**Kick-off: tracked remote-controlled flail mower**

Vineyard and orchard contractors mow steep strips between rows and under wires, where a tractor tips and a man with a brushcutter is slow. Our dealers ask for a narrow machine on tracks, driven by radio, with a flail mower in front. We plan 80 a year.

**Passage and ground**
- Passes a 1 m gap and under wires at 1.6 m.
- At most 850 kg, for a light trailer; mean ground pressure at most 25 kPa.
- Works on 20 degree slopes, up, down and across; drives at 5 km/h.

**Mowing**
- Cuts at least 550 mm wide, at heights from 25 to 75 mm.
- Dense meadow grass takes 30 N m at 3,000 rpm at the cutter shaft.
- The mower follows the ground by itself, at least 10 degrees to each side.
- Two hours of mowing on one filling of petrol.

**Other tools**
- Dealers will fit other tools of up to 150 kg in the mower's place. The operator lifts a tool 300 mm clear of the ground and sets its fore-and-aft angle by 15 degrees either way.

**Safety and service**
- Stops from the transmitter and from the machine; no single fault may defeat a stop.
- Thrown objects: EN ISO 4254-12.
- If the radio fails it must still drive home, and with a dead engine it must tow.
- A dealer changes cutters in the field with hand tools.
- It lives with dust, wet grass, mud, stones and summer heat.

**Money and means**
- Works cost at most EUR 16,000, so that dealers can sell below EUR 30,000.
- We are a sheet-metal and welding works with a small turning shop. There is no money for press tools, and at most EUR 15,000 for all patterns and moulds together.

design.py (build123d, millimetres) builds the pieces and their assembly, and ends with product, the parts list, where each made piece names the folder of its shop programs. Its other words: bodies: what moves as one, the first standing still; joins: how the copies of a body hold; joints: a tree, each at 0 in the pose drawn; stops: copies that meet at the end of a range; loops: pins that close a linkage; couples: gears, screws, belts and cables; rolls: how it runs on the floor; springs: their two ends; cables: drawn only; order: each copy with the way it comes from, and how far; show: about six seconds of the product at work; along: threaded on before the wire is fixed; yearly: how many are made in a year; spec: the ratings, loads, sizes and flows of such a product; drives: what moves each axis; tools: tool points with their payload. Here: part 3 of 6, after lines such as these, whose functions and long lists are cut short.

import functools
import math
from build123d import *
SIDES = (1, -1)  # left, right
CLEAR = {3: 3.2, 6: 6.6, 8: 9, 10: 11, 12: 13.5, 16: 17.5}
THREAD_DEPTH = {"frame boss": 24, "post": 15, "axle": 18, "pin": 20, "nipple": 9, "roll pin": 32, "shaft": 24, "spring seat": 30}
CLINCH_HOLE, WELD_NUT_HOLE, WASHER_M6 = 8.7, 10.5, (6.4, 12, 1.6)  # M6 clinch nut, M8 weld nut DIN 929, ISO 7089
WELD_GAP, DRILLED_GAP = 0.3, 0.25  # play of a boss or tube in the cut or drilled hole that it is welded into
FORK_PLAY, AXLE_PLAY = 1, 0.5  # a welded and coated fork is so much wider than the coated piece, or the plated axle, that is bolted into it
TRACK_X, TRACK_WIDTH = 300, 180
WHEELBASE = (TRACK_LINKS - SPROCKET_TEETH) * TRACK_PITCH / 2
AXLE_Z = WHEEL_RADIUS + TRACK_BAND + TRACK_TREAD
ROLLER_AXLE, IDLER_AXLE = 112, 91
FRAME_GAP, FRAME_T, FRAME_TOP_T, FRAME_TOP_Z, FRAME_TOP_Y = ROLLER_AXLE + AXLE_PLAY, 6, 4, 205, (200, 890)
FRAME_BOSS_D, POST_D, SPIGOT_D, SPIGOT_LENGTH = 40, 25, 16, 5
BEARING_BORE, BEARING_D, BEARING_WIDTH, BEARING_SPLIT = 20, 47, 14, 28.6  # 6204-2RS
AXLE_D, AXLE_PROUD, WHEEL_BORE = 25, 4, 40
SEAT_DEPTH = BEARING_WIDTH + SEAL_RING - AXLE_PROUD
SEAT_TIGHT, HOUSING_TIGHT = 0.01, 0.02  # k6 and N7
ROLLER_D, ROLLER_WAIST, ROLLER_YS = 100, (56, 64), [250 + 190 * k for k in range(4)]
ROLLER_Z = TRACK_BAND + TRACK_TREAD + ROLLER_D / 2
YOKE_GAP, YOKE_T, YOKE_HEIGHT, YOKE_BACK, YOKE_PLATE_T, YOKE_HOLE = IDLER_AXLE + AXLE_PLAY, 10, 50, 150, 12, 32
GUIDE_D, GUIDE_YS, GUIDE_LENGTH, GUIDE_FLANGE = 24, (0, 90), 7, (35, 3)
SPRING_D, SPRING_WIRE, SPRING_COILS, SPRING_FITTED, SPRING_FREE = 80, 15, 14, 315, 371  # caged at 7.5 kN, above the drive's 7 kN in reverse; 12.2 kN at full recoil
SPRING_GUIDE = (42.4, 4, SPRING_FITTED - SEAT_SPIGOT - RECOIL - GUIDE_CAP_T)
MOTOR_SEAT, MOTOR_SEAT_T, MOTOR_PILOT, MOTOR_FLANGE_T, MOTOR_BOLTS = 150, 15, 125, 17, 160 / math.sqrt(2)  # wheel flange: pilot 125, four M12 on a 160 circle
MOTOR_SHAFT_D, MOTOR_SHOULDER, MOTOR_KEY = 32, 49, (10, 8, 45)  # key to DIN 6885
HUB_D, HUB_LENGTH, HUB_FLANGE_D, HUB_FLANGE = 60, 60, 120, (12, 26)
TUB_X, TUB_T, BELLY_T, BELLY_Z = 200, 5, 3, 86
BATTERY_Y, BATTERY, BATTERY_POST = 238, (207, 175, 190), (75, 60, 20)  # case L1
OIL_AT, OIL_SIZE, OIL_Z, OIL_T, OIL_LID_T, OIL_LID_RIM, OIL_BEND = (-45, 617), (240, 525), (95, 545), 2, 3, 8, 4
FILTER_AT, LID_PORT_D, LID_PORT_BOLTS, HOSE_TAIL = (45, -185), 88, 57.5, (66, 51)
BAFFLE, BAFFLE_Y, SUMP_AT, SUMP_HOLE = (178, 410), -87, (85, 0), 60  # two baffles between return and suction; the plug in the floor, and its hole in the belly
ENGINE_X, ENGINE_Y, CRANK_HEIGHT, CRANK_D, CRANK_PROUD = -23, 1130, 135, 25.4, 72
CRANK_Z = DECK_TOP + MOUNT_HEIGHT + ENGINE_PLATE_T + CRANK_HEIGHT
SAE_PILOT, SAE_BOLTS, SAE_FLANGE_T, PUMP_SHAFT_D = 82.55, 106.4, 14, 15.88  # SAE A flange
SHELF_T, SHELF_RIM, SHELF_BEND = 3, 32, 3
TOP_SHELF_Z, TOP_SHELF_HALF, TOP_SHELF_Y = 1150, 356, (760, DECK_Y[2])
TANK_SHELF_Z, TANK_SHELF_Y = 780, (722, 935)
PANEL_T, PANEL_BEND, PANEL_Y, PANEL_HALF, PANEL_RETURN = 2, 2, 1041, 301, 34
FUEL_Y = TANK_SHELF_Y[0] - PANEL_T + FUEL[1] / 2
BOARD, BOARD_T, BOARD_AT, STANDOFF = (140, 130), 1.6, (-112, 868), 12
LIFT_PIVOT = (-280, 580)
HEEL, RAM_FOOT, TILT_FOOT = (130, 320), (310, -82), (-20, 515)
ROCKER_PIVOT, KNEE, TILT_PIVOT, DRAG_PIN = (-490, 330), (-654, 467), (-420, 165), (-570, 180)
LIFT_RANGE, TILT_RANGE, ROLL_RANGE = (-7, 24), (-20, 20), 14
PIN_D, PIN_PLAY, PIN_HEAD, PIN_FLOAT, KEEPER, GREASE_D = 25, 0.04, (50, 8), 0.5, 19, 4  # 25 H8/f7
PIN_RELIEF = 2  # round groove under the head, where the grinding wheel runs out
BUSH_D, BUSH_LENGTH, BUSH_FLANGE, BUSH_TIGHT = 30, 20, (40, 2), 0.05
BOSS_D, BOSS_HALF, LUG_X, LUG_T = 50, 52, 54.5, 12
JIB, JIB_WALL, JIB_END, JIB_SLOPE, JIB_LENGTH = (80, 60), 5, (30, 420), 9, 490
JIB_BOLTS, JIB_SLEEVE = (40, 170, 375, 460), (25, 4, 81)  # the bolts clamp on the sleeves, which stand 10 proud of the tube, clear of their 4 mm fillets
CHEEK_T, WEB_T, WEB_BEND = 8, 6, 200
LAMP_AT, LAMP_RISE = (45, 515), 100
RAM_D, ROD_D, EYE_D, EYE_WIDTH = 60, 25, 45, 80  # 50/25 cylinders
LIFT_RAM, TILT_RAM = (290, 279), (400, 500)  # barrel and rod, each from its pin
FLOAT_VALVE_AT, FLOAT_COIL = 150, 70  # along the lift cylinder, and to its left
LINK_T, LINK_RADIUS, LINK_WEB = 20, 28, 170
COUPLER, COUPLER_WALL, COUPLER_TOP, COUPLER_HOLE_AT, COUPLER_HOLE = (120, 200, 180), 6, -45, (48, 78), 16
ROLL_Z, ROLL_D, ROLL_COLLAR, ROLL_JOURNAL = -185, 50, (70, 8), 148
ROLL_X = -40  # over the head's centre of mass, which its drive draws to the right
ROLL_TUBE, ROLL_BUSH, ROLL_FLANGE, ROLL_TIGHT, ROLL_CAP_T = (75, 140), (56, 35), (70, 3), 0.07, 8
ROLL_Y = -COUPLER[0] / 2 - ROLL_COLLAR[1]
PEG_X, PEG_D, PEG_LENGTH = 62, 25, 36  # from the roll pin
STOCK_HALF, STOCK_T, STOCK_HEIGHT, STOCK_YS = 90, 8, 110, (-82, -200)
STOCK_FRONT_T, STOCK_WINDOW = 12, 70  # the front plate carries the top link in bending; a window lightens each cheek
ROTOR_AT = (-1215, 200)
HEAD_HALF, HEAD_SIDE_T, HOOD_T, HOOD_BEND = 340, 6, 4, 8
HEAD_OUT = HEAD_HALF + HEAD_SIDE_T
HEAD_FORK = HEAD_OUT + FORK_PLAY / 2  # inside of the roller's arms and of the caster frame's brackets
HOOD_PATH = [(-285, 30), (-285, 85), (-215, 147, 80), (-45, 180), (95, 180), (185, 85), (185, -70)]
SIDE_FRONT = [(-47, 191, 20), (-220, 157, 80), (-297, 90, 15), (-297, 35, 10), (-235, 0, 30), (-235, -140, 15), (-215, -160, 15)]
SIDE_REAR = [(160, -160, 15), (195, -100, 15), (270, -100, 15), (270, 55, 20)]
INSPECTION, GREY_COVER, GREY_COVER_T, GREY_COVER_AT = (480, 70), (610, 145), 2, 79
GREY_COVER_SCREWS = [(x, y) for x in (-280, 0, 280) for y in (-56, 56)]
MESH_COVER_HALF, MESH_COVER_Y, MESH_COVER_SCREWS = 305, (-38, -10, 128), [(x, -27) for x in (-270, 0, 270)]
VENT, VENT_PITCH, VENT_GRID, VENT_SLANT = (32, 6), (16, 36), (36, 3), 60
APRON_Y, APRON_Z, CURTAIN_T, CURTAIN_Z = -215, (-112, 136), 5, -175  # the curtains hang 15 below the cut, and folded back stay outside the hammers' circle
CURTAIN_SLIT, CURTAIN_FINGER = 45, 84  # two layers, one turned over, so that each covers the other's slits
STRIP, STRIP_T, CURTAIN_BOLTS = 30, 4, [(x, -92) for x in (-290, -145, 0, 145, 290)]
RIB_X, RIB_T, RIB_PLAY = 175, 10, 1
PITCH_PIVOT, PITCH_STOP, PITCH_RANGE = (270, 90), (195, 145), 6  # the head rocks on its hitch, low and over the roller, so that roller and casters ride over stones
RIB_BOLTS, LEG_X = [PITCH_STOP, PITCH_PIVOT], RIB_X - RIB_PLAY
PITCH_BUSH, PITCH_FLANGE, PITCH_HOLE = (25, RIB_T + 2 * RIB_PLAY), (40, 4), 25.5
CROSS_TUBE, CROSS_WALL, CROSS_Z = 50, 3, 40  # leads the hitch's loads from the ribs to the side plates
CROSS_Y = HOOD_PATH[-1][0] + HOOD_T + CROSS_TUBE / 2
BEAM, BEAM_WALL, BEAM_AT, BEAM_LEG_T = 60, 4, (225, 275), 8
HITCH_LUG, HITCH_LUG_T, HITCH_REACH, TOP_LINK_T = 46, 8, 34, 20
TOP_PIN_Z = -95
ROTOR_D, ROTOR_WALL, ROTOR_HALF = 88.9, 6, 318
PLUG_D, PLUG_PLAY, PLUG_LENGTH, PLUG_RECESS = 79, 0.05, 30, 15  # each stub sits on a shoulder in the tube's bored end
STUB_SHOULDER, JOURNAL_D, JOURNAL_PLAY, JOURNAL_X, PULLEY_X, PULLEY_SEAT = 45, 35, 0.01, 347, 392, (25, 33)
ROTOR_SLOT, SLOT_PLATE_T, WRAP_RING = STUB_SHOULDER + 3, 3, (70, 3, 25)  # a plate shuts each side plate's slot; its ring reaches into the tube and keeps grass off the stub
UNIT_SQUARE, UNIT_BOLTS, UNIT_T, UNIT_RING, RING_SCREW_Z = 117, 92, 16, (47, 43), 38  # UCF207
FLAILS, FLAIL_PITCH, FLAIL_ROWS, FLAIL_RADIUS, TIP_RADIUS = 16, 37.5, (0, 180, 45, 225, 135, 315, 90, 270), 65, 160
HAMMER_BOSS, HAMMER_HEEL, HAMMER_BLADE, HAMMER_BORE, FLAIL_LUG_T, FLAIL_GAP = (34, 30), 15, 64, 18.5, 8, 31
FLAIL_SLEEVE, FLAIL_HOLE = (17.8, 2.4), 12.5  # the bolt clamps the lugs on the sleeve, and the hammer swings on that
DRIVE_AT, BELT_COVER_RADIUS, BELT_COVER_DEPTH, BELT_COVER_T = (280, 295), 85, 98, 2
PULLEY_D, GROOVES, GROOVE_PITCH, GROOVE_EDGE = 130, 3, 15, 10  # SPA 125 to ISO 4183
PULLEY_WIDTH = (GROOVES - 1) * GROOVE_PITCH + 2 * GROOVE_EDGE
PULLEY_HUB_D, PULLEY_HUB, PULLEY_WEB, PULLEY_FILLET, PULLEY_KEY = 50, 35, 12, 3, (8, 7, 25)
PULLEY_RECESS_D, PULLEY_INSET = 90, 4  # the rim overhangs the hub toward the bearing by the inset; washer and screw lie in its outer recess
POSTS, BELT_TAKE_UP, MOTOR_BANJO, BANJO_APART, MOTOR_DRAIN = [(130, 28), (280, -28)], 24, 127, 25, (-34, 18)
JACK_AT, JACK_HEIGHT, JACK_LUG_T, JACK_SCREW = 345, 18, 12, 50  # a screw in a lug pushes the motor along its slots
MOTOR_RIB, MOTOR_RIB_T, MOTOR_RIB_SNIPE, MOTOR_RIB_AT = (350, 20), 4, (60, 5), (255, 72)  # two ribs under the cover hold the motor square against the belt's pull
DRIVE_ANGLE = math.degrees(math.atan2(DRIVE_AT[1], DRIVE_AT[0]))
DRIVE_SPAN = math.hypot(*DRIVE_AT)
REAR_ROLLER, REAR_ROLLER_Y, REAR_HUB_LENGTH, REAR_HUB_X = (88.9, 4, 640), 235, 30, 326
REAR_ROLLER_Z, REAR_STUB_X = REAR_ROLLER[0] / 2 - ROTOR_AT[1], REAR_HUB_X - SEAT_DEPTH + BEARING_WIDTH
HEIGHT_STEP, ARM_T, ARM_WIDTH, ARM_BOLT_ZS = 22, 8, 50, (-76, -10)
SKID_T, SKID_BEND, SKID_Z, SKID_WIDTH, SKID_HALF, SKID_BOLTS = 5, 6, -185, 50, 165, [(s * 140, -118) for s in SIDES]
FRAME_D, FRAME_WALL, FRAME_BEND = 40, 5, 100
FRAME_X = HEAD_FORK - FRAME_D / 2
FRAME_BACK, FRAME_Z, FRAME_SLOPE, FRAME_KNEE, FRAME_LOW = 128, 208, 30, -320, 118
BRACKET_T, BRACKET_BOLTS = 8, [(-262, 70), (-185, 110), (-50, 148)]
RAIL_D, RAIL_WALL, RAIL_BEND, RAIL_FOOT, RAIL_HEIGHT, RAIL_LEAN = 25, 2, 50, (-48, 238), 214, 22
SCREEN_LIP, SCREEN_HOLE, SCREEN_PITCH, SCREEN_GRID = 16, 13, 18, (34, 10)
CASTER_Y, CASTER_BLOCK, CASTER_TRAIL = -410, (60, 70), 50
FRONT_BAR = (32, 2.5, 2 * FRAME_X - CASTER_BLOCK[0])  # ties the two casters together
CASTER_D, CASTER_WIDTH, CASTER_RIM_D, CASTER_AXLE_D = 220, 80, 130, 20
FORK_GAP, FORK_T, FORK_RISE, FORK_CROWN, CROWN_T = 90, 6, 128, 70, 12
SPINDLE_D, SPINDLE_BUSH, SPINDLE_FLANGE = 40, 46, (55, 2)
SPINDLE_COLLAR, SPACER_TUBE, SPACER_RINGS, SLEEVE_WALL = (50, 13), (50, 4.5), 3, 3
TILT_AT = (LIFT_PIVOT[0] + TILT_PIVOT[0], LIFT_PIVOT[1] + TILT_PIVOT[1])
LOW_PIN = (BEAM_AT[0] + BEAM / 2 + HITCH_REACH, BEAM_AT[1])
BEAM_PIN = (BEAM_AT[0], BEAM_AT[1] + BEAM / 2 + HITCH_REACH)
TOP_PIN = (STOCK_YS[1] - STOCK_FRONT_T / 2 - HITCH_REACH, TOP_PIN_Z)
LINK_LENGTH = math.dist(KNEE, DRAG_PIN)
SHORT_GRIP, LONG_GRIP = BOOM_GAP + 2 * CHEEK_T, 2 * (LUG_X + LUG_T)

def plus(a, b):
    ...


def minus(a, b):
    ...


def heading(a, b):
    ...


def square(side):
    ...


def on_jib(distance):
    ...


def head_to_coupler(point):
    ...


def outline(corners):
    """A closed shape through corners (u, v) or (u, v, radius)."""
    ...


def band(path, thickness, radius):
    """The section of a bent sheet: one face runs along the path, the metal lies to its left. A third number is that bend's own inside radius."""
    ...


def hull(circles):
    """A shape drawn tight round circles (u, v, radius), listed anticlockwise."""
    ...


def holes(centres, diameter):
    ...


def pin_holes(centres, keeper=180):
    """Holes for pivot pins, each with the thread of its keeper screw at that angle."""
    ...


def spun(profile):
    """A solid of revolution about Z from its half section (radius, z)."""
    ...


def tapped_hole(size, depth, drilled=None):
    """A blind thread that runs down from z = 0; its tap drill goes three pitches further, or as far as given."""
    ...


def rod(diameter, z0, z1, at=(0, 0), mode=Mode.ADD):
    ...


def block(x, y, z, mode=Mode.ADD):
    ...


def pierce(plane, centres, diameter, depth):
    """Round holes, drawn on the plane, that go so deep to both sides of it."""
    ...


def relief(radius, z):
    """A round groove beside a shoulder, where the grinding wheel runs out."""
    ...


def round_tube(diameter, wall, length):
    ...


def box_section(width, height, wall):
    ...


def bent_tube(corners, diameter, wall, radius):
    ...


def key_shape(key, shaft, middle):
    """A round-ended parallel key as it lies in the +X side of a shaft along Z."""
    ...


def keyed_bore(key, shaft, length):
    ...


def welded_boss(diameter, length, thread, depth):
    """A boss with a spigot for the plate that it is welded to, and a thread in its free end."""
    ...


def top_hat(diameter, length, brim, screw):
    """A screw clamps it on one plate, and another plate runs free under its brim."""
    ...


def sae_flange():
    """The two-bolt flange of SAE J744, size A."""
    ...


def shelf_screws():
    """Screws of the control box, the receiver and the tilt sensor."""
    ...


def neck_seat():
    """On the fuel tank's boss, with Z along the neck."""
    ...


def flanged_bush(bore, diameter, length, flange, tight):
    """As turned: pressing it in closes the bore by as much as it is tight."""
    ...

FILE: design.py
def make_pivot_bush():
    return flanged_bush(PIN_D, BUSH_D, BUSH_LENGTH, BUSH_FLANGE, BUSH_TIGHT)


def make_dry_bush():
    return flanged_bush(PIN_D, BUSH_D, BUSH_LENGTH, BUSH_FLANGE, 0.04)  # r6


def grease_way(grip):
    return PIN_HEAD[1] + grip / 2 + GREASE_D


def pivot_pin(grip, stock, greased=True):
    """A keeper screw through its head stops it turning; stock is left on the shank for grinding."""
    radius, length, (head, thick) = (PIN_D - PIN_PLAY) / 2, grip + PIN_FLOAT, PIN_HEAD
    shank = [(radius - 1, -length), (radius + stock, 2 + 2 * stock - length), (radius + stock, 0)]
    with BuildPart() as pin:
        add(spun([(0, -length), *shank, (head / 2, 0), (head / 2, thick - 1), (head / 2 - 1, thick), (0, thick)]))
        if not stock:
            relief(radius, -PIN_RELIEF / 2)
        with Locations(Pos(0, 0, -length) * Rot(180, 0, 0)):
            add(tapped_hole(10, THREAD_DEPTH["pin"]), mode=Mode.SUBTRACT)
        if greased:
            with Locations((0, 0, thick)):
                add(tapped_hole(8, THREAD_DEPTH["nipple"], grease_way(grip)), mode=Mode.SUBTRACT)
            pierce(Plane.XZ, [(0, -grip / 2)], GREASE_D, PIN_D)
        rod(CLEAR[6], 0, thick, (KEEPER, 0), Mode.SUBTRACT)
    return pin.part


def make_long_pin(stock=0):
    return pivot_pin(LONG_GRIP, stock)


def make_short_pin(stock=0):
    return pivot_pin(SHORT_GRIP, stock)


def make_drag_pin(stock=0):
    """It runs in dry bushes only."""
    return pivot_pin(LONG_GRIP, stock, greased=False)


def ram_eye(width):
    with BuildSketch(Plane.YZ) as eye:
        Circle(EYE_D / 2)
    extrude(eye.sketch, amount=width / 2, both=True)


def ram_barrel(length):
    """Along Z from its pin, which lies along X; the ports face +Y."""
    with BuildPart() as barrel:
        ram_eye(EYE_WIDTH)
        add(spun([(0, 15), (20, 15), (RAM_D / 2, 28), (RAM_D / 2, length - 30), (RAM_D / 2 + 3, length - 30), (RAM_D / 2 + 3, length - 3), (RAM_D / 2, length), (0, length)]))
        with BuildSketch(Plane.XZ):  # G1/4 banjo fittings
            with Locations((0, 60), (0, length - 50)):
                Circle(11)
        extrude(amount=-RAM_D / 2 - 22)
        rod(ROD_D + 0.1, 45, length, mode=Mode.SUBTRACT)
        pierce(Plane.YZ, [(0, 0)], PIN_D, EYE_WIDTH)
    return barrel.part


def make_lift_barrel():
    with BuildPart() as barrel:
        add(ram_barrel(LIFT_RAM[0]))
        block((-25, 25), (RAM_D / 2 - 10, RAM_D / 2 + 34), (FLOAT_VALVE_AT - 45, FLOAT_VALVE_AT + 45))  # load-holding and float valves
        with BuildSketch(Plane.YZ):
            with Locations((RAM_D / 2 + 12, FLOAT_VALVE_AT)):
                Circle(18)
        extrude(amount=FLOAT_COIL)
    return barrel.part


def ram_rod(length, width):
    with BuildPart() as ram:
        ram_eye(width)
        rod(ROD_D, -length, -15)
        pierce(Plane.YZ, [(0, 0)], PIN_D, width)
    return ram.part


def make_jib():
    with BuildPart() as jib:
        with BuildSketch(Plane.YZ):
            add(box_section(*JIB, JIB_WALL))
        extrude(amount=-JIB_LENGTH)
        pierce(Plane.XY, [(-distance, 0) for distance in JIB_BOLTS], JIB_SLEEVE[0] + DRILLED_GAP, JIB[1])
    return jib.part


def make_jib_sleeve():
    return round_tube(*JIB_SLEEVE)


def make_nose_plate():
    bolts = [minus(on_jib(distance), TILT_PIVOT) for distance in JIB_BOLTS[2:]]
    rocker = minus(ROCKER_PIVOT, TILT_PIVOT)
    with BuildPart() as plate:
        with BuildSketch():
            add(hull([(0, 0, 38), (*bolts[0], 30), (*rocker, 38)]))
            holes([(0, 0), rocker], BOSS_D + WELD_GAP)
            holes(bolts, CLEAR[16])
        extrude(amount=CHEEK_T / 2, both=True)
    return plate.part


def make_rocker():
    length = math.dist(ROCKER_PIVOT, KNEE)
    with BuildPart() as rocker:
        with BuildSketch():
            add(hull([(0, 0, 40), (length, 0, LINK_RADIUS)]))
            pin_holes([(0, 0)], 0)
            pin_holes([(length, 0)])
        extrude(amount=LUG_T / 2, both=True)
    return rocker.part


def make_link_bar():
    with BuildPart() as bar:
        with BuildSketch():
            SlotCenterToCenter(LINK_LENGTH, 2 * LINK_RADIUS)
            holes([(s * LINK_LENGTH / 2, 0) for s in SIDES], BUSH_D)
        extrude(amount=LINK_T / 2, both=True)
    return bar.part


def make_link_web():
    with BuildPart() as web:
        with BuildSketch():
            Rectangle(LINK_WEB, 2 * (BOSS_HALF - LINK_T))
        extrude(amount=CHEEK_T / 2, both=True)
    return web.part


def make_work_lamp():
    with BuildPart() as housing:
        Box(96, 46, 44)
        fillet(housing.edges(), 14)
    with BuildPart() as lamp:
        with BuildSketch(Plane.YZ):
            with Locations((0, 32)):
                SlotOverall(90, 26, rotation=90)
            holes([(0, 0)], CLEAR[8])
        extrude(amount=-4)
        with Locations(Plane.XZ.location * Pos(-25, LAMP_RISE) * Rot(0, 0, -40)):
            add(housing.part)
    return lamp.part


# Coupler and headstock


def make_coupler_box():
    depth, height, length = COUPLER
    roll = ROLL_Z - COUPLER_TOP + height / 2
    with BuildPart() as box:
        with BuildSketch(Plane.YZ):
            add(box_section(depth, height, COUPLER_WALL))
        extrude(amount=length / 2, both=True)
        pierce(Plane.XZ, [(ROLL_X, roll)], ROLL_D, depth)
        pierce(Plane.XZ.offset(depth / 2), [(ROLL_X + PEG_X, roll)], PEG_D + DRILLED_GAP, 2 * COUPLER_WALL)
        pierce(Plane.XZ.offset(depth / 2), [COUPLER_HOLE_AT], COUPLER_HOLE, 2 * COUPLER_WALL)
    return box.part


def make_coupler_cap():
    with BuildPart() as cap:
        with BuildSketch():
            RectangleRounded(COUPLER[0] - 2 * COUPLER_WALL - WELD_GAP, COUPLER[1] - 2 * COUPLER_WALL - WELD_GAP, COUPLER_WALL)
            holes([(0, 20 - COUPLER[1] / 2)], 8)  # vent
        extrude(amount=HOOD_T / 2, both=True)
    return cap.part


def make_coupler_lug():
    drag, base = minus(DRAG_PIN, TILT_PIVOT), COUPLER[0] / 2 - 2 * COUPLER_WALL
    with BuildPart() as lug:
        with BuildSketch():
            add(hull([(*drag, 32), (-base, COUPLER_TOP, 10), (base - 10, COUPLER_TOP, 10), (0, 0, 34)]))
            with Locations((0, COUPLER_TOP)):
                Rectangle(400, 40, align=(Align.CENTER, Align.MAX), mode=Mode.SUBTRACT)
            pin_holes([(0, 0), drag])
        extrude(amount=LUG_T / 2, both=True)
    return lug.part

def make_roll_pin():
    (collar, thick), shank, journal = ROLL_COLLAR, (ROLL_D - WELD_GAP) / 2, (ROLL_D - PIN_PLAY) / 2
    tail = -thick - COUPLER[0] - 10
    with BuildPart() as pin:
        add(spun([(0, tail), (shank - 1, tail), (shank, tail + 1), (shank, -thick), (collar / 2, -thick), (collar / 2, 0), (journal, 0), (journal, ROLL_JOURNAL - 2), (journal - 1, ROLL_JOURNAL), (0, ROLL_JOURNAL)]))
        with Locations((0, 0, ROLL_JOURNAL)):
            add(tapped_hole(16, THREAD_DEPTH["roll pin"]), mode=Mode.SUBTRACT)
    return pin.part


def make_roll_peg():
    with BuildPart() as peg:
        rod(PEG_D, 0, PEG_LENGTH)
    return peg.part


def make_roll_tube(bore=ROLL_BUSH[0]):
    radius, half = ROLL_TUBE[0] / 2, ROLL_TUBE[1] / 2
    upper = [(radius, half - 1), (radius - 1, half), (bore / 2, half)]
    with BuildPart() as tube:
        add(spun([(r, -z) for r, z in upper[::-1]] + upper))
        pierce(Plane.XZ.offset(-radius), [(0, 0)], 8, radius / 2)  # for the grease nipple
    return tube.part


def make_roll_bush():
    return flanged_bush(ROLL_D, *ROLL_BUSH, ROLL_FLANGE, ROLL_TIGHT)


def make_roll_cap():
    with BuildPart() as cap:
        with BuildSketch():
            Circle(ROLL_FLANGE[0] / 2)
            holes([(0, 0)], CLEAR[16])
        extrude(amount=ROLL_CAP_T)
    return cap.part


def make_stock_back():
    with BuildPart() as plate:
        with BuildSketch():
            RectangleRounded(2 * STOCK_HALF, STOCK_HEIGHT, 3)
            holes([(ROLL_X, 0)], ROLL_TUBE[0] + WELD_GAP)
            with Locations((ROLL_X, 0)):
                SlotArc(Edge.make_circle(PEG_X, start_angle=-ROLL_RANGE + 0.2, end_angle=ROLL_RANGE - 0.2), PEG_D + 0.5, mode=Mode.SUBTRACT)
        extrude(amount=STOCK_T / 2, both=True)
    return plate.part


def make_stock_front():
    half, peak = STOCK_HEIGHT / 2, TOP_PIN_Z - ROLL_Z + HITCH_LUG / 2 + 8
    with BuildPart() as plate:
        with BuildSketch():
            add(outline([(-STOCK_HALF, -half, 3), (STOCK_HALF, -half, 3), (STOCK_HALF, half + 5, 10), (32, peak, 10), (-32, peak, 10), (-STOCK_HALF, half + 5, 10)]))
            holes([(ROLL_X, 0)], ROLL_TUBE[0] + WELD_GAP)
        extrude(amount=STOCK_FRONT_T / 2, both=True)
    return plate.part


def make_stock_cheek():
    (back, front), half = STOCK_YS, STOCK_HEIGHT / 2 + 6
    pin = minus(head_to_coupler(LOW_PIN), (0, ROLL_Z))
    with BuildPart() as cheek:
        with BuildSketch():
            add(hull([(*pin, 26), (back + 1, 10 - half, 10), (back + 1, half - 10, 10), (front - STOCK_FRONT_T / 2, half - 10, 10)]))
            holes([pin], CLEAR[16])
            holes([((back + front) / 2, 0)], STOCK_WINDOW)
        extrude(amount=STOCK_T / 2, both=True)
    return cheek.part


def make_hitch_lug():
    half = HITCH_LUG / 2
    with BuildPart() as lug:
        with BuildSketch():
            add(outline([(0, -half), (HITCH_REACH + half, -half, 20), (HITCH_REACH + half, half, 20), (0, half)]))
            holes([(HITCH_REACH, 0)], CLEAR[16])
        extrude(amount=HITCH_LUG_T / 2, both=True)
    return lug.part


def make_top_link():
    length = math.dist(TOP_PIN, head_to_coupler(BEAM_PIN))
    with BuildPart() as link:
        with BuildSketch():
            add(hull([(0, 0, 22), (length, 0, 22)]))
            holes([(0, 0), (length, 0)], CLEAR[16])
        extrude(amount=TOP_LINK_T / 2, both=True)
    return link.part


# Flail head


def make_hitch_beam():
    with BuildPart() as beam:
        with BuildSketch():
            add(box_section(BEAM, BEAM, BEAM_WALL))
        extrude(amount=LEG_X - BEAM_LEG_T, both=True)
    return beam.part


def make_beam_leg():
    bolts, edge = [minus(at, BEAM_AT) for at in RIB_BOLTS], BEAM / 2 - 2
    with BuildPart() as leg:
        with BuildSketch():
            add(hull([(*bolts[0], 22), (*bolts[1], 22), (edge, edge, 10), (-edge, edge, 10)]))
            holes(bolts, CLEAR[12])
            holes([(0, 0)], 10)  # vent
        extrude(amount=BEAM_LEG_T / 2, both=True)
    return leg.part


def make_hitch_rib():
    top, knee = HOOD_PATH[4:6]
    slope, stop = heading(top, knee), heading(PITCH_PIVOT, PITCH_STOP)
    corner = plus(knee, polar(HOOD_T / math.cos(math.radians((slope + 90) / 2)), (slope + 90) / 2))
    upper = plus(corner, polar(-85, slope))
    back, low, high = CROSS_Y + CROSS_TUBE / 2, CROSS_Z - CROSS_TUBE / 2 + 2 * CROSS_WALL, CROSS_Z + CROSS_TUBE / 2
    with BuildPart() as rib:
        with BuildSketch():
            add(outline([(corner[0], high), (back, high), (back, low), (back + 22, low, 10), (303, 65, 30), (303, 108, 30), (232, 188, 25), (180, 188, 25), upper, corner]))
            holes([PITCH_PIVOT], PITCH_HOLE)
            with Locations(PITCH_PIVOT):
                SlotArc(Edge.make_circle(math.dist(PITCH_PIVOT, PITCH_STOP), start_angle=stop - PITCH_RANGE + 0.1, end_angle=stop + PITCH_RANGE - 0.1), PITCH_HOLE, mode=Mode.SUBTRACT)
        extrude(amount=RIB_T / 2, both=True)
    return rib.part


def make_pitch_bush():
    return top_hat(*PITCH_BUSH, PITCH_FLANGE, 12)


def make_cross_tube():
    with BuildPart() as tube:
        with BuildSketch():
            add(box_section(CROSS_TUBE, CROSS_TUBE, CROSS_WALL))
        extrude(amount=HEAD_HALF, both=True)
    return tube.part


def hood_slope():
    """The outside of the hood's front slope, at the middle of the grey cover."""
    slope = heading(HOOD_PATH[2], HOOD_PATH[3])
    middle = plus(plus(HOOD_PATH[3], polar(-GREY_COVER_AT, slope)), polar(HOOD_T, slope + 90))
    return Plane((0, *middle), x_dir=(1, 0, 0), z_dir=(0, *polar(1, slope + 90)))


def make_hood():
    with BuildPart() as hood:
        with BuildSketch(Plane.YZ):
            add(band(HOOD_PATH, HOOD_T, HOOD_BEND))
        extrude(amount=HEAD_HALF, both=True)
        with BuildSketch(hood_slope()):  # inspection opening
            RectangleRounded(*INSPECTION, 20)
        extrude(amount=-HOOD_T, mode=Mode.SUBTRACT)
        pierce(hood_slope(), GREY_COVER_SCREWS, CLINCH_HOLE, HOOD_T)
        pierce(Plane.XY.offset(HOOD_PATH[3][1]), MESH_COVER_SCREWS, CLINCH_HOLE, HOOD_T)
    return hood.part


def side_plate_holes():
    with Locations((0, -100)):  # the rotor enters from below
        SlotCenterToCenter(200, ROTOR_SLOT, rotation=90, mode=Mode.SUBTRACT)
    holes(square(UNIT_BOLTS), CLEAR[12])
    holes(BRACKET_BOLTS + [(REAR_ROLLER_Y, z) for z in ARM_BOLT_ZS], CLEAR[10])
    holes([(y, z - HEIGHT_STEP * k) for y, z in SKID_BOLTS for k in (-1, 0, 1)], CLEAR[10])


def make_left_side():
    with BuildPart() as side:
        with BuildSketch():
            add(outline(SIDE_FRONT + SIDE_REAR + [(103, SIDE_FRONT[0][1], 20)]))
            side_plate_holes()
        extrude(amount=HEAD_SIDE_T / 2, both=True)
    return side.part


def on_belt(along, across=0):
    return plus(polar(along, DRIVE_ANGLE), polar(across, DRIVE_ANGLE + 90))


def make_right_side():
    top, rim = SIDE_FRONT[0][1], BELT_COVER_RADIUS + 4
    horn = [(*on_belt(250, -rim), 30), (*on_belt(DRIVE_SPAN + rim, -rim), rim - 1), (*on_belt(DRIVE_SPAN + rim, rim), rim - 1)]
    foot = (top - on_belt(0, rim)[1]) / math.sin(math.radians(DRIVE_ANGLE))  # the horn shuts the whole back of the belt cover
    with BuildPart() as side:
        with BuildSketch():
            add(outline(SIDE_FRONT + SIDE_REAR + horn + [(*on_belt(foot, rim), 5)]))
            side_plate_holes()
            holes([on_belt(*at) for at in POSTS], SPIGOT_D + WELD_GAP)
            for across, width in ((0, SAE_PILOT + 0.5), (SAE_BOLTS / 2, CLEAR[10]), (-SAE_BOLTS / 2, CLEAR[10])):  # the motor slides to tension the belt
                with Locations(on_belt(DRIVE_SPAN, across)):
                    SlotCenterToCenter(BELT_TAKE_UP, width, rotation=DRIVE_ANGLE, mode=Mode.SUBTRACT)
        extrude(amount=HEAD_SIDE_T / 2, both=True)
    return side.part


def make_motor_rib():
    (length, height), (run, toe) = MOTOR_RIB, MOTOR_RIB_SNIPE
    half = length / 2
    with BuildPart() as rib:
        with BuildSketch():
            add(outline([(-half, 0), (half, 0), (half, toe), (half - run, height), (run - half, height), (-half, toe)]))
        extrude(amount=MOTOR_RIB_T / 2, both=True)
    return rib.part


def make_slot_plate():
    half, low = UNIT_SQUARE / 2, SIDE_REAR[0][1]
    with BuildPart() as plate:
        with BuildSketch():
            add(outline([(-half, -half, 30), (-42, low, 10), (42, low, 10), (half, -half, 30), (half, half, 12), (-half, half, 12)]))
            holes([(0, 0)], ROTOR_SLOT)
            holes(square(UNIT_BOLTS), CLEAR[12])
        extrude(amount=SLOT_PLATE_T)
    return plate.part


def make_wrap_ring():
    return round_tube(*WRAP_RING)


def make_jack_lug():
    with BuildPart() as lug:
        with BuildSketch():
            add(outline([(JACK_HEIGHT, -22), (JACK_HEIGHT, 22), (-14, 14, 10), (-14, -14, 10)]))
            holes([(0, 0)], 10)
        extrude(amount=JACK_LUG_T)
    return lug.part


def make_cover_post():
    return welded_boss(POST_D, BELT_COVER_DEPTH, 8, THREAD_DEPTH["post"])


def make_apron():
    low, high = APRON_Z
    with BuildPart() as apron:
        with BuildSketch():
            with Locations((0, (low + high) / 2)):
                Rectangle(2 * HEAD_HALF, high - low)
            holes(CURTAIN_BOLTS, CLEAR[8])
        extrude(amount=HOOD_T)
    return apron.part


def make_curtain():
    top = CURTAIN_BOLTS[0][1] + STRIP / 2 + 5
    with BuildPart() as curtain:
        with BuildSketch():
            with Locations((0, (top + CURTAIN_Z) / 2)):
                RectangleRounded(2 * HEAD_HALF - 4, top - CURTAIN_Z, 5)
            with Locations((CURTAIN_FINGER / 4, CURTAIN_Z)):  # slit into fingers
                with GridLocations(CURTAIN_FINGER, 0, 7, 1):
                    SlotOverall(2 * CURTAIN_SLIT, 6, rotation=90, mode=Mode.SUBTRACT)
            holes(CURTAIN_BOLTS, CLEAR[8])
        extrude(amount=CURTAIN_T)
    return curtain.part


def make_curtain_strip():
    with BuildPart() as strip:
        with BuildSketch():
            RectangleRounded(2 * HEAD_HALF - 30, STRIP, 4)
            holes([(x, 0) for x, _ in CURTAIN_BOLTS], CLEAR[8])
        extrude(amount=STRIP_T)
    return strip.part


def make_grey_cover():
    with BuildPart() as cover:
        with BuildSketch():
            RectangleRounded(*GREY_COVER, 6)
            holes(GREY_COVER_SCREWS, CLEAR[6])
        extrude(amount=GREY_COVER_T)
    return cover.part


def make_mesh_cover():
    (toe, step, rear), rise = MESH_COVER_Y, FRAME_Z + FRAME_D / 2 - HOOD_PATH[3][1] - HOOD_T
    with BuildPart() as cover:
        with BuildSketch(Plane.YZ):
            add(band([(toe, 0), (step, 0), (step, rise), (rear, rise)], PANEL_T, PANEL_BEND))
        extrude(amount=MESH_COVER_HALF, both=True)
        fillet(cover.edges().filter_by(Axis.Z).group_by(Axis.Y)[-1], 30)
        with Locations((0, (step + rear) / 2, rise)):
            with GridLocations(*VENT_PITCH, *VENT_GRID):
                Box(*VENT, 3 * PANEL_T, rotation=(0, 0, VENT_SLANT), mode=Mode.SUBTRACT)
        pierce(Plane.XY, MESH_COVER_SCREWS, CLEAR[6], PANEL_T)
    return cover.part


# Rotor and its drive


def flail_stations():
    """Each flail's place along the rotor, and its angle. The second half stands opposite the first, so that force and couple both cancel."""
    angles = [(angle + turn) % 360 for turn in (0, 180) for angle in FLAIL_ROWS]
    return [((k - (FLAILS - 1) / 2) * FLAIL_PITCH, angle) for k, angle in enumerate(angles)]


def make_rotor_tube():
    with BuildPart() as tube:
        add(round_tube(ROTOR_D, ROTOR_WALL, 2 * ROTOR_HALF))
        for s in SIDES:
            pierce(Plane.XY.offset(s * ROTOR_HALF), [(0, 0)], PLUG_D, PLUG_RECESS + PLUG_LENGTH)
        chamfer([edge for edge in tube.edges().filter_by(GeomType.CIRCLE) if edge.radius < ROTOR_D / 2 - 1 and abs(edge.arc_center.Z) > ROTOR_HALF - 1], 1)
    return tube.part


def stub_profile(stock):
    """From the plug in the tube to the end of the journal; z = 0 at the tube's end. Stock is left for grinding the welded rotor."""
    plug, journal, inner = (PLUG_D - PLUG_PLAY) / 2, (JOURNAL_D - JOURNAL_PLAY) / 2 + stock, -PLUG_RECESS - PLUG_LENGTH
    seat, end = JOURNAL_X - ROTOR_HALF, PULLEY_X - ROTOR_HALF
    return [(0, inner), (plug - 0.5, inner), (plug, inner + 0.5), (plug, -PLUG_RECESS), (STUB_SHOULDER / 2, -PLUG_RECESS), (STUB_SHOULDER / 2, seat), (journal, seat), (journal, end - 1 - stock), (journal - 1 - stock, end)]


def make_free_stub(stock=0):
    with BuildPart() as stub:
        add(spun(stub_profile(stock) + [(0, PULLEY_X - ROTOR_HALF)]))
        if not stock:
            relief((JOURNAL_D - JOURNAL_PLAY) / 2, JOURNAL_X - ROTOR_HALF + PIN_RELIEF / 2)
    return stub.part


def make_drive_stub(stock=0):
    radius, shoulder = (PULLEY_SEAT[0] - JOURNAL_PLAY) / 2, PULLEY_X - ROTOR_HALF
    end = shoulder + PULLEY_SEAT[1]
    with BuildPart() as stub:
        add(spun(stub_profile(stock) + [(radius + stock, shoulder), (radius + stock, end - 1 - stock), (radius - 1, end), (0, end)]))
        if not stock:
            relief((JOURNAL_D - JOURNAL_PLAY) / 2, JOURNAL_X - ROTOR_HALF + PIN_RELIEF / 2)
            relief(radius, shoulder + PIN_RELIEF / 2)
            add(key_shape(PULLEY_KEY, PULLEY_SEAT[0], shoulder + PULLEY_SEAT[1] / 2), mode=Mode.SUBTRACT)
        with Locations((0, 0, end)):
            add(tapped_hole(10, THREAD_DEPTH["shaft"]), mode=Mode.SUBTRACT)
    return stub.part


def make_flail_lug():
    with BuildPart() as lug:
        with BuildSketch():
            add(hull([(FLAIL_RADIUS, 0, 18), (30, 0, 27)]))
            Circle(ROTOR_D / 2, mode=Mode.SUBTRACT)
            holes([(FLAIL_RADIUS, 0)], FLAIL_HOLE)
        extrude(amount=FLAIL_LUG_T / 2, both=True)
    return lug.part


def make_flail_sleeve():
    return round_tube(*FLAIL_SLEEVE, FLAIL_GAP)


def hammer_edge():
    """The cutting edge, which points forward (+Y) on the tip circle."""
    lead = 22
    return math.sqrt(TIP_RADIUS**2 - lead**2) - FLAIL_RADIUS, lead


def make_hammer(bored=True):
    (boss, width), (tip, lead) = HAMMER_BOSS, hammer_edge()
    with BuildPart() as hammer:
        with BuildSketch() as side:  # shank, hooked to a bevelled edge
            add(outline([(0, -7), (tip - 12, -12, 12), (tip, lead - 12, 10), (tip, lead), (tip - 1, lead), (tip - 8, lead - 12), (tip - 18, -2, 6), (0, 7)]))
            Circle(boss / 2)
            fillet([corner for corner in side.vertices() if 0 < corner.X < boss / 2], 6)
        extrude(amount=HAMMER_BLADE, both=True)
        flank = [(-HAMMER_HEEL, width / 2), (52, width / 2, 20), (75, HAMMER_BLADE / 2), (TIP_RADIUS, HAMMER_BLADE / 2)]
        with BuildSketch(Plane.XZ):  # it widens to the blade only beyond the lugs' reach, so that it cannot wedge
            add(outline([(c[0], -c[1], *c[2:]) for c in flank] + flank[::-1]))
        extrude(amount=boss, both=True, mode=Mode.INTERSECT)
        if bored:
            Hole(HAMMER_BORE / 2)
    return hammer.part


def make_bearing_unit():
    with BuildPart() as unit:
        with BuildSketch():
            RectangleRounded(UNIT_SQUARE, UNIT_SQUARE, 13)
            holes(square(UNIT_BOLTS), 14)
        extrude(amount=UNIT_T)
        add(spun([(0, 0), (48, 0), (48, 34, 6), (36, 34), (36, 30), (0, 30)]))
        Hole(UNIT_RING[0] / 2 + 0.05)
    return unit.part


def make_unit_ring():
    with BuildPart() as ring:
        rod(UNIT_RING[0], 0, UNIT_RING[1])
        Hole(JOURNAL_D / 2)
        chamfer(ring.edges().filter_by(GeomType.CIRCLE), 1)
        with BuildSketch(Plane.XZ):
            with Locations((0, RING_SCREW_Z)):
                Circle(3)
        extrude(amount=-UNIT_RING[0], mode=Mode.SUBTRACT)
    return ring.part


def make_unit_cap():
    with BuildPart() as cap:
        add(spun([(33, 0), (36, 0), (36, 22, 6), (0, 22), (0, 19), (33, 19, 3)]))
    return cap.part


def make_flail_motor():
    with BuildPart() as motor:
        with BuildSketch():
            add(sae_flange())
        extrude(amount=-SAE_FLANGE_T)
        with BuildSketch(Plane.XY.offset(-SAE_FLANGE_T)):
            RectangleRounded(78, 108, 30)
        extrude(amount=-100)
        fillet(motor.edges().group_by(Axis.Z)[0], 12)
        rod(SAE_PILOT, 0, 44)  # outboard bearing
        rod(35.1, 5, 44, mode=Mode.SUBTRACT)
        for s in SIDES:  # G1/2 banjo fittings
            rod(26, -MOTOR_BANJO - 13, -110, (s * BANJO_APART, 0))
        rod(MOTOR_DRAIN[1], -MOTOR_BANJO - 5, -110, (0, MOTOR_DRAIN[0]))  # G1/4 case drain
    return motor.part


def make_flail_shaft():
    shoulder = PULLEY_X - HEAD_HALF
    end = shoulder + PULLEY_SEAT[1]
    with BuildPart() as shaft:
        rod(35, 5.5, shoulder)
        rod(PULLEY_SEAT[0], shoulder, end)
        add(key_shape(PULLEY_KEY, PULLEY_SEAT[0], shoulder + PULLEY_SEAT[1] / 2), mode=Mode.SUBTRACT)
        rod(10, end - 22, end, mode=Mode.SUBTRACT)
    return shaft.part


def groove_centres():
    return [GROOVE_EDGE + k * GROOVE_PITCH - PULLEY_INSET for k in range(GROOVES)]


def make_pulley():
    bore, hub, recess, rim = PULLEY_SEAT[0] / 2, PULLEY_HUB_D / 2, PULLEY_RECESS_D / 2, PULLEY_D / 2
    inner, outer = -PULLEY_INSET, PULLEY_WIDTH - PULLEY_INSET
    web_out, web_in = [(inner + outer + s * PULLEY_WEB) / 2 for s in SIDES]
    back = [(0, 1), (bore, 1), (bore + 1, 0), (hub, 0), (hub, web_in, PULLEY_FILLET), (recess, web_in, PULLEY_FILLET), (recess, inner), (rim, inner)]
    grooves = [corner for z in groove_centres() for corner in ((rim, z - 6.4), (rim - 14, z - 2), (rim - 14, z + 2), (rim, z + 6.4))]
    face = [(rim, outer), (recess, outer), (recess, web_out, PULLEY_FILLET), (hub, web_out, PULLEY_FILLET), (hub, PULLEY_HUB), (0, PULLEY_HUB)]
    with BuildPart() as pulley:
        add(spun(back + grooves + face))
        keyed_bore(PULLEY_KEY, PULLEY_SEAT[0], PULLEY_HUB)
    return pulley.part


def make_belt():
    rim = PULLEY_D / 2
    ribs = [corner for z in groove_centres() for corner in ((rim, z - 6.4), (rim - 7, z - 4.2), (rim - 7, z + 4.2), (rim, z + 6.4))]
    section = outline([*ribs, (rim + 2, ribs[-1][1]), (rim + 2, ribs[0][1])])
    with BuildPart() as belt:
        for end, s in ((0, -1), (DRIVE_SPAN, 1)):
            with BuildSketch(Plane((end, 0, 0), x_dir=(0, -s, 0), z_dir=(-s, 0, 0))) as side:
                add(section)
            revolve(axis=Axis((end, 0, 0), (0, 0, 1)), revolution_arc=180)
            extrude(side.sketch, amount=DRIVE_SPAN)
    return belt.part


def make_belt_cover():
    with BuildPart() as cover:
        with BuildSketch():
            add(hull([(0, 0, BELT_COVER_RADIUS + BELT_COVER_T), (DRIVE_SPAN, 0, BELT_COVER_RADIUS + BELT_COVER_T)]))
            holes(POSTS, CLEAR[8])
        extrude(amount=BELT_COVER_T)
    return cover.part


def make_cover_band():
    """One half of the belt cover's wall: a half circle with a straight at each end."""
    half = DRIVE_SPAN / 2
    with BuildPart() as wall:
        with BuildSketch():
            with Locations((half, 0)):
                SlotCenterToCenter(DRIVE_SPAN, 2 * (BELT_COVER_RADIUS + BELT_COVER_T))
                SlotCenterToCenter(DRIVE_SPAN, 2 * BELT_COVER_RADIUS, mode=Mode.SUBTRACT)
                Rectangle(DRIVE_SPAN, DRIVE_SPAN, align=(Align.MIN, Align.CENTER), mode=Mode.SUBTRACT)
        extrude(amount=1 - BELT_COVER_DEPTH)
    return wall.part


# Rear roller, skids, casters


def make_roller_tube():
    return round_tube(*REAR_ROLLER)


def make_roller_hub():
    radius = REAR_ROLLER[0] / 2 - REAR_ROLLER[1] - 0.1
    seat, floor = (BEARING_D - HOUSING_TIGHT) / 2, -SEAT_DEPTH
    with BuildPart() as hub:
        add(spun([(WHEEL_BORE / 2, -REAR_HUB_LENGTH), (radius - 1, -REAR_HUB_LENGTH), (radius, 1 - REAR_HUB_LENGTH), (radius, -1), (radius - 1, 0), (seat + 0.5, 0), (seat, -0.5), (seat, floor), (WHEEL_BORE / 2, floor)]))
    return hub.part


def make_roller_stub():
    seat, length = (BEARING_BORE + SEAT_TIGHT) / 2, HEAD_FORK - REAR_STUB_X
    with BuildPart() as stub:
        add(spun([(0, -BEARING_WIDTH), (seat - 0.5, -BEARING_WIDTH), (seat, 1 - BEARING_WIDTH), (seat, 0), (AXLE_D / 2, 0), (AXLE_D / 2, length - 0.5), (AXLE_D / 2 - 0.5, length), (0, length)]))
        with Locations((0, 0, length)):
            add(tapped_hole(10, THREAD_DEPTH["axle"]), mode=Mode.SUBTRACT)
    return stub.part


def make_roller_arm():
    heights = [ARM_BOLT_ZS[0] - REAR_ROLLER_Z + HEIGHT_STEP * k for k in range(-1, 6)]
    with BuildPart() as arm:
        with BuildSketch():
            add(hull([(0, 0, ARM_WIDTH / 2), (0, heights[-1], ARM_WIDTH / 2)]))
            holes([(0, z) for z in [0] + heights], CLEAR[10])
        extrude(amount=ARM_T / 2, both=True)
    return arm.part


def make_skid():
    zone, height, toe = SKID_T + SKID_BEND, SKID_BOLTS[0][1] - SKID_Z + 20, plus((SKID_HALF + 10, 0), polar(45, 30))
    with BuildPart() as skid:
        with BuildSketch(Plane.XZ.offset(-SKID_WIDTH)):  # runner with both ends turned up
            add(band([(-toe[0], toe[1]), (-SKID_HALF - 10, 0), (SKID_HALF + 10, 0), toe], SKID_T, SKID_BEND))
        extrude(amount=SKID_WIDTH - zone - SKID_T)
        with BuildSketch(Plane.YZ):  # web
            add(band([(0, height), (0, 0), (SKID_WIDTH, 0)], SKID_T, SKID_BEND))
        extrude(amount=SKID_HALF - 5, both=True)
        pierce(Plane.XZ, [(y, z - SKID_Z) for y, z in SKID_BOLTS], CLEAR[10], SKID_T)
    return skid.part


def caster_frame_path():
    crest = FRAME_KNEE + (FRAME_Z - FRAME_LOW) / math.tan(math.radians(FRAME_SLOPE))
    side = [(CASTER_Y + CASTER_BLOCK[0] / 2, FRAME_LOW), (FRAME_KNEE, FRAME_LOW), (crest, FRAME_Z), (FRAME_BACK, FRAME_Z)]
    return [(FRAME_X, *at) for at in side] + [(-FRAME_X, *at) for at in side[::-1]]


def make_caster_frame():
    return bent_tube(caster_frame_path(), FRAME_D, FRAME_WALL, FRAME_BEND)


def push_rail_path():
    x = HEAD_FORK - RAIL_D / 2
    return [(-x, 0, 0), (-x, 0, RAIL_HEIGHT), (x, 0, RAIL_HEIGHT), (x, 0, 0)]


def make_push_rail():
    return bent_tube(push_rail_path(), RAIL_D, RAIL_WALL, RAIL_BEND)


def make_rail_screen():
    half, top, corner = HEAD_FORK - RAIL_D, RAIL_HEIGHT - RAIL_D / 2, RAIL_BEND - RAIL_D / 2
    with BuildPart() as screen:
        with BuildSketch(Plane.YZ):  # a lip stiffens its free edge
            add(band([(-SCREEN_LIP, 0), (PANEL_T / 2, 0), (PANEL_T / 2, top)], PANEL_T, PANEL_BEND))
        extrude(amount=half, both=True)
        fillet(screen.edges().filter_by(Axis.Y).group_by(Axis.Z)[-1], corner + 1)
        with BuildSketch(Plane.XZ):
            with Locations((0, top / 2)):
                with GridLocations(SCREEN_PITCH, SCREEN_PITCH, *SCREEN_GRID):
                    Rectangle(SCREEN_HOLE, SCREEN_HOLE)
        extrude(amount=PANEL_T, both=True, mode=Mode.SUBTRACT)
    return screen.part


def make_frame_bracket():
    ear = plus(RAIL_FOOT, polar(50, 90 + RAIL_LEAN))
    front, low, high = CASTER_Y + CASTER_BLOCK[0] / 2, FRAME_LOW - 42, FRAME_LOW + 26  # it stiffens the arm as far as the caster's block
    with BuildPart() as bracket:
        with BuildSketch():
            add(outline([(front, low), (-335, low, 20), (-285, 42, 15), (-30, 128, 15), (-22, FRAME_Z + 20, 20), (ear[0] + 14, ear[1] + 10, 10), (ear[0] - 16, ear[1] - 2, 10), (-72, FRAME_Z + 10, 10), (-167, FRAME_Z + 10, 60), (-296, high, 40), (front, high)]))
            holes(BRACKET_BOLTS, CLEAR[10])
        extrude(amount=BRACKET_T / 2, both=True)
    return bracket.part


def make_caster_block():
    side, height = CASTER_BLOCK
    with BuildPart() as housing:
        Box(side, side, height, align=(Align.CENTER, Align.CENTER, Align.MIN))
        Hole(SPINDLE_BUSH / 2)
    return housing.part


def make_caster_bush():
    return flanged_bush(SPINDLE_D, SPINDLE_BUSH, BUSH_LENGTH, SPINDLE_FLANGE, 0.05)  # r6


def make_front_bar():
    return round_tube(*FRONT_BAR)


def make_fork_crown():
    with BuildPart() as crown:
        with BuildSketch():
            Rectangle(FORK_GAP, FORK_CROWN)
            holes([(0, 0)], SPIGOT_D + WELD_GAP)
        extrude(amount=-CROWN_T)
    return crown.part


def make_fork_leg():
    """Its origin is under the spindle, at the height of the axle."""
    crown, top, knee = FORK_CROWN / 2 + 4, FORK_RISE + 4, FORK_RISE - 40
    with BuildPart() as leg:
        with BuildSketch():
            add(outline([(-crown, top, 4), (-crown, knee, 20), (CASTER_TRAIL - 14, -22, 18), (CASTER_TRAIL + 30, -22, 18), (crown, knee), (crown, top, 4)]))
            holes([(CASTER_TRAIL, 0)], CLEAR[12])
        extrude(amount=FORK_T / 2, both=True)
    return leg.part


def spindle_length():
    return SPINDLE_COLLAR[1] + SPACER_RINGS * HEIGHT_STEP + CASTER_BLOCK[1] + 2 * SPINDLE_FLANGE[1] + PIN_FLOAT


def make_caster_spindle():
    (collar, height), radius, spigot, top = SPINDLE_COLLAR, (SPINDLE_D - PIN_PLAY) / 2, SPIGOT_D / 2, spindle_length()
    with BuildPart() as spindle:
        add(spun([(0, -SPIGOT_LENGTH), (spigot - 0.5, -SPIGOT_LENGTH), (spigot, 0.5 - SPIGOT_LENGTH), (spigot, 0), (collar / 2, 0), (collar / 2, height), (radius, height), (radius, top - 2), (radius - 1, top), (0, top)]))
        with Locations((0, 0, top)):
            add(tapped_hole(10, THREAD_DEPTH["shaft"]), mode=Mode.SUBTRACT)
    return spindle.part


def make_spacer_ring():
    with BuildPart() as ring:
        rod(SPACER_TUBE[0], 0, HEIGHT_STEP)
        Hole(SPACER_TUBE[0] / 2 - SPACER_TUBE[1])
    return ring.part


def make_axle_sleeve():
    return round_tube(CASTER_AXLE_D, SLEEVE_WALL, FORK_GAP - AXLE_PLAY)


def make_caster_tyre():
    rim, half = CASTER_RIM_D / 2, CASTER_WIDTH / 2
    with BuildPart() as tyre:
        add(spun([(rim, 5 - half), (rim + 15, -half, 10), (CASTER_D / 2, -half, 26), (CASTER_D / 2, half, 26), (rim + 15, half, 10), (rim, half - 5)]))
    return tyre.part


def make_caster_rim():
    rim, half, hub = CASTER_RIM_D / 2, CASTER_WIDTH / 2 - 3, FORK_GAP / 2 - 1
    upper = [(rim, half), (rim - 9, half), (rim - 16, 12, 5), (22, 12, 5), (20, hub), (CASTER_AXLE_D / 2 + 0.1, hub)]
    with BuildPart() as wheel:
        add(spun([(c[0], -c[1], *c[2:]) for c in upper[::-1]] + upper))
    return wheel.part


# Places

LEFT, RIGHT, BACK, FRONT, UP, DOWN = (1, 0, 0), (-1, 0, 0), (0, 1, 0), (0, -1, 0), (0, 0, 1), (0, 0, -1)


def across(x, y=0, z=0, s=1):
    """The piece's Z points to the side s, and its Y up."""
    return Plane((x, y, z), x_dir=(0, s, 0), z_dir=(s, 0, 0)).location


def forward(x, y, z):
    return Plane((x, y, z), x_dir=LEFT, z_dir=FRONT).location


def rearward(x, y, z):
    return Plane((x, y, z), x_dir=RIGHT, z_dir=BACK).location


def under(x, y, z):
    return Plane((x, y, z), x_dir=LEFT, z_dir=DOWN).location


def aimed(at, start, end):
    """At a pin of the linkage, with Z the way from start to end."""
    return Plane((0, *at), x_dir=LEFT, z_dir=(0, *minus(end, start))).location


def turned(degrees):
    return Rot(0, 0, degrees)


def on_boom(point):
    return plus(LIFT_PIVOT, point)


def on_head(point):
    return plus(ROTOR_AT, point)


BOOM, HITCH, HEAD = Pos(0, *LIFT_PIVOT), Pos(0, *TILT_AT), Pos(0, *ROTOR_AT)
ENGINE = across(ENGINE_X, ENGINE_Y, CRANK_Z)
FRAME_OUT, FLANGE_X = FRAME_GAP / 2 + FRAME_T, TUB_X + MOTOR_SEAT_T

YOKE_OUT, SEAT_Y, GUIDE_CAP_Y = YOKE_GAP / 2 + YOKE_T, YOKE_BACK + SPRING_FITTED, YOKE_BACK + SPRING_GUIDE[2]
LID_TOP, BOX_Z, BOARD_Z = OIL_Z[1] + OIL_LID_T, TOP_SHELF_Z + WASHER_M6[2], TOP_SHELF_Z - SHELF_T + STANDOFF
PLUS_POST, MINUS_POST = [(-s * BATTERY_POST[0], BATTERY_Y + BATTERY_POST[1], BELLY_Z + BELLY_T + BATTERY[2] + BATTERY_POST[2]) for s in SIDES]
LINK_MIDDLE = tuple(c / 2 for c in plus(KNEE, DRAG_PIN))
TUBE_BACK = ROLL_Y - ROLL_FLANGE[1] - 1
CASTER_Z = CASTER_D / 2 - ROTOR_AT[1]
SPINDLE_Z = CASTER_Z + FORK_RISE
BLOCK_Z = SPINDLE_Z + SPINDLE_COLLAR[1] + HEIGHT_STEP + SPINDLE_FLANGE[1]
RING_ZS = [SPINDLE_Z + SPINDLE_COLLAR[1]] + [BLOCK_Z + CASTER_BLOCK[1] + SPINDLE_FLANGE[1] + PIN_FLOAT + HEIGHT_STEP * k for k in range(SPACER_RINGS - 1)]
ROLLERS = [(s * TRACK_X, y, ROLLER_Z) for s in SIDES for y in ROLLER_YS]
IDLERS = [(s * TRACK_X, 0, AXLE_Z) for s in SIDES]
REAR_ROLLER_AT = (0, *on_head((REAR_ROLLER_Y, REAR_ROLLER_Z)))
BALL_WHEELS = [(at, ROLLER_AXLE / 2 - AXLE_PROUD) for at in ROLLERS] + [(at, IDLER_AXLE / 2 - AXLE_PROUD) for at in IDLERS] + [(REAR_ROLLER_AT, REAR_HUB_X)]
LONG_PINS, SHORT_PINS = [(0, 0), ROCKER_PIVOT, TILT_PIVOT, KNEE, DRAG_PIN], [RAM_FOOT, HEEL, TILT_FOOT]
DRAG = len(LONG_PINS)  # the drag pin's number
PINS = [(LONG_GRIP / 2, on_boom(at)) for at in LONG_PINS] + [(SHORT_GRIP / 2, on_boom(at)) for at in SHORT_PINS]
KEEPER_ANGLES = {on_boom(ROCKER_PIVOT): heading(ROCKER_PIVOT, KNEE), on_boom(KNEE): heading(KNEE, ROCKER_PIVOT)}

if __name__ == "__main__":

    def each(piece, places):
        return [place * piece for place in places]

    wheel_faces = [across(x + k * half, y, z, k) for (x, y, z), half in BALL_WHEELS for k in SIDES]
    bearings = [place * Pos(0, 0, -SEAT_DEPTH) for place in wheel_faces]
    motors = [across(s * FLANGE_X, WHEELBASE, AXLE_Z, s) for s in SIDES]
    guides = [across(x + k * YOKE_OUT, y, z, k) for x, _, z in IDLERS for y in GUIDE_YS for k in SIDES]
    guide_heads = [place * Pos(0, 0, GUIDE_LENGTH + GUIDE_FLANGE[1]) for place in guides]
    flails = [across(x, *ROTOR_AT, -1) * turned(angle) for x, angle in flail_stations()]
    flail_bolts = [place * Pos(FLAIL_RADIUS, 0) * Rot(180 * (x < 0), 0, 0) for place, (x, _) in zip(flails, flail_stations())]
    flail_out = FLAIL_GAP / 2 + FLAIL_LUG_T
    pulleys = [across(-PULLEY_X, *on_head(at), -1) for at in ((0, 0), DRIVE_AT)]
    flail_motor = across(-HEAD_HALF, *on_head(DRIVE_AT), -1) * turned(90 - DRIVE_ANGLE)
    belt_cover = across(-HEAD_OUT - BELT_COVER_DEPTH, *ROTOR_AT) * turned(DRIVE_ANGLE)
    casters = [HEAD * Pos(s * FRAME_X, CASTER_Y) for s in SIDES]
    wheels = [place * across(0, CASTER_TRAIL, CASTER_Z, s) for place, s in zip(casters, SIDES)]
    shaft_ends = (
        [place * Pos(0, 0, MOTOR_SHOULDER + HUB_LENGTH) for place in motors]
        + [place * Pos(0, 0, PULLEY_HUB) for place in pulleys]
        + [place * Pos(0, 0, SPINDLE_Z + spindle_length()) for place in casters]
    )
    pins = [across(half, *at) * turned(KEEPER_ANGLES.get(at, 180)) for half, at in PINS]
    pin_ends = [across(-half - PIN_FLOAT, *at, -1) for half, at in PINS]
    slope = HEAD * hood_slope().location
    pitch_bushes = [HEAD * across(s * LEG_X, *at, s) for s in SIDES for at in RIB_BOLTS]
    jack = HEAD * aimed((0, 0), DRIVE_AT, (0, 0)) * Pos(-HEAD_OUT - JACK_HEIGHT, 0)
    lid_port = Pos(*plus(OIL_AT, FILTER_AT), LID_TOP)
    sump = under(*plus(OIL_AT, SUMP_AT), OIL_Z[0] + 2 * OIL_T)
    filler = Pos(0, FUEL_Y, TANK_SHELF_Z) * neck_seat()
    box_screws, receiver_screws, sensor_screws = shelf_screws()
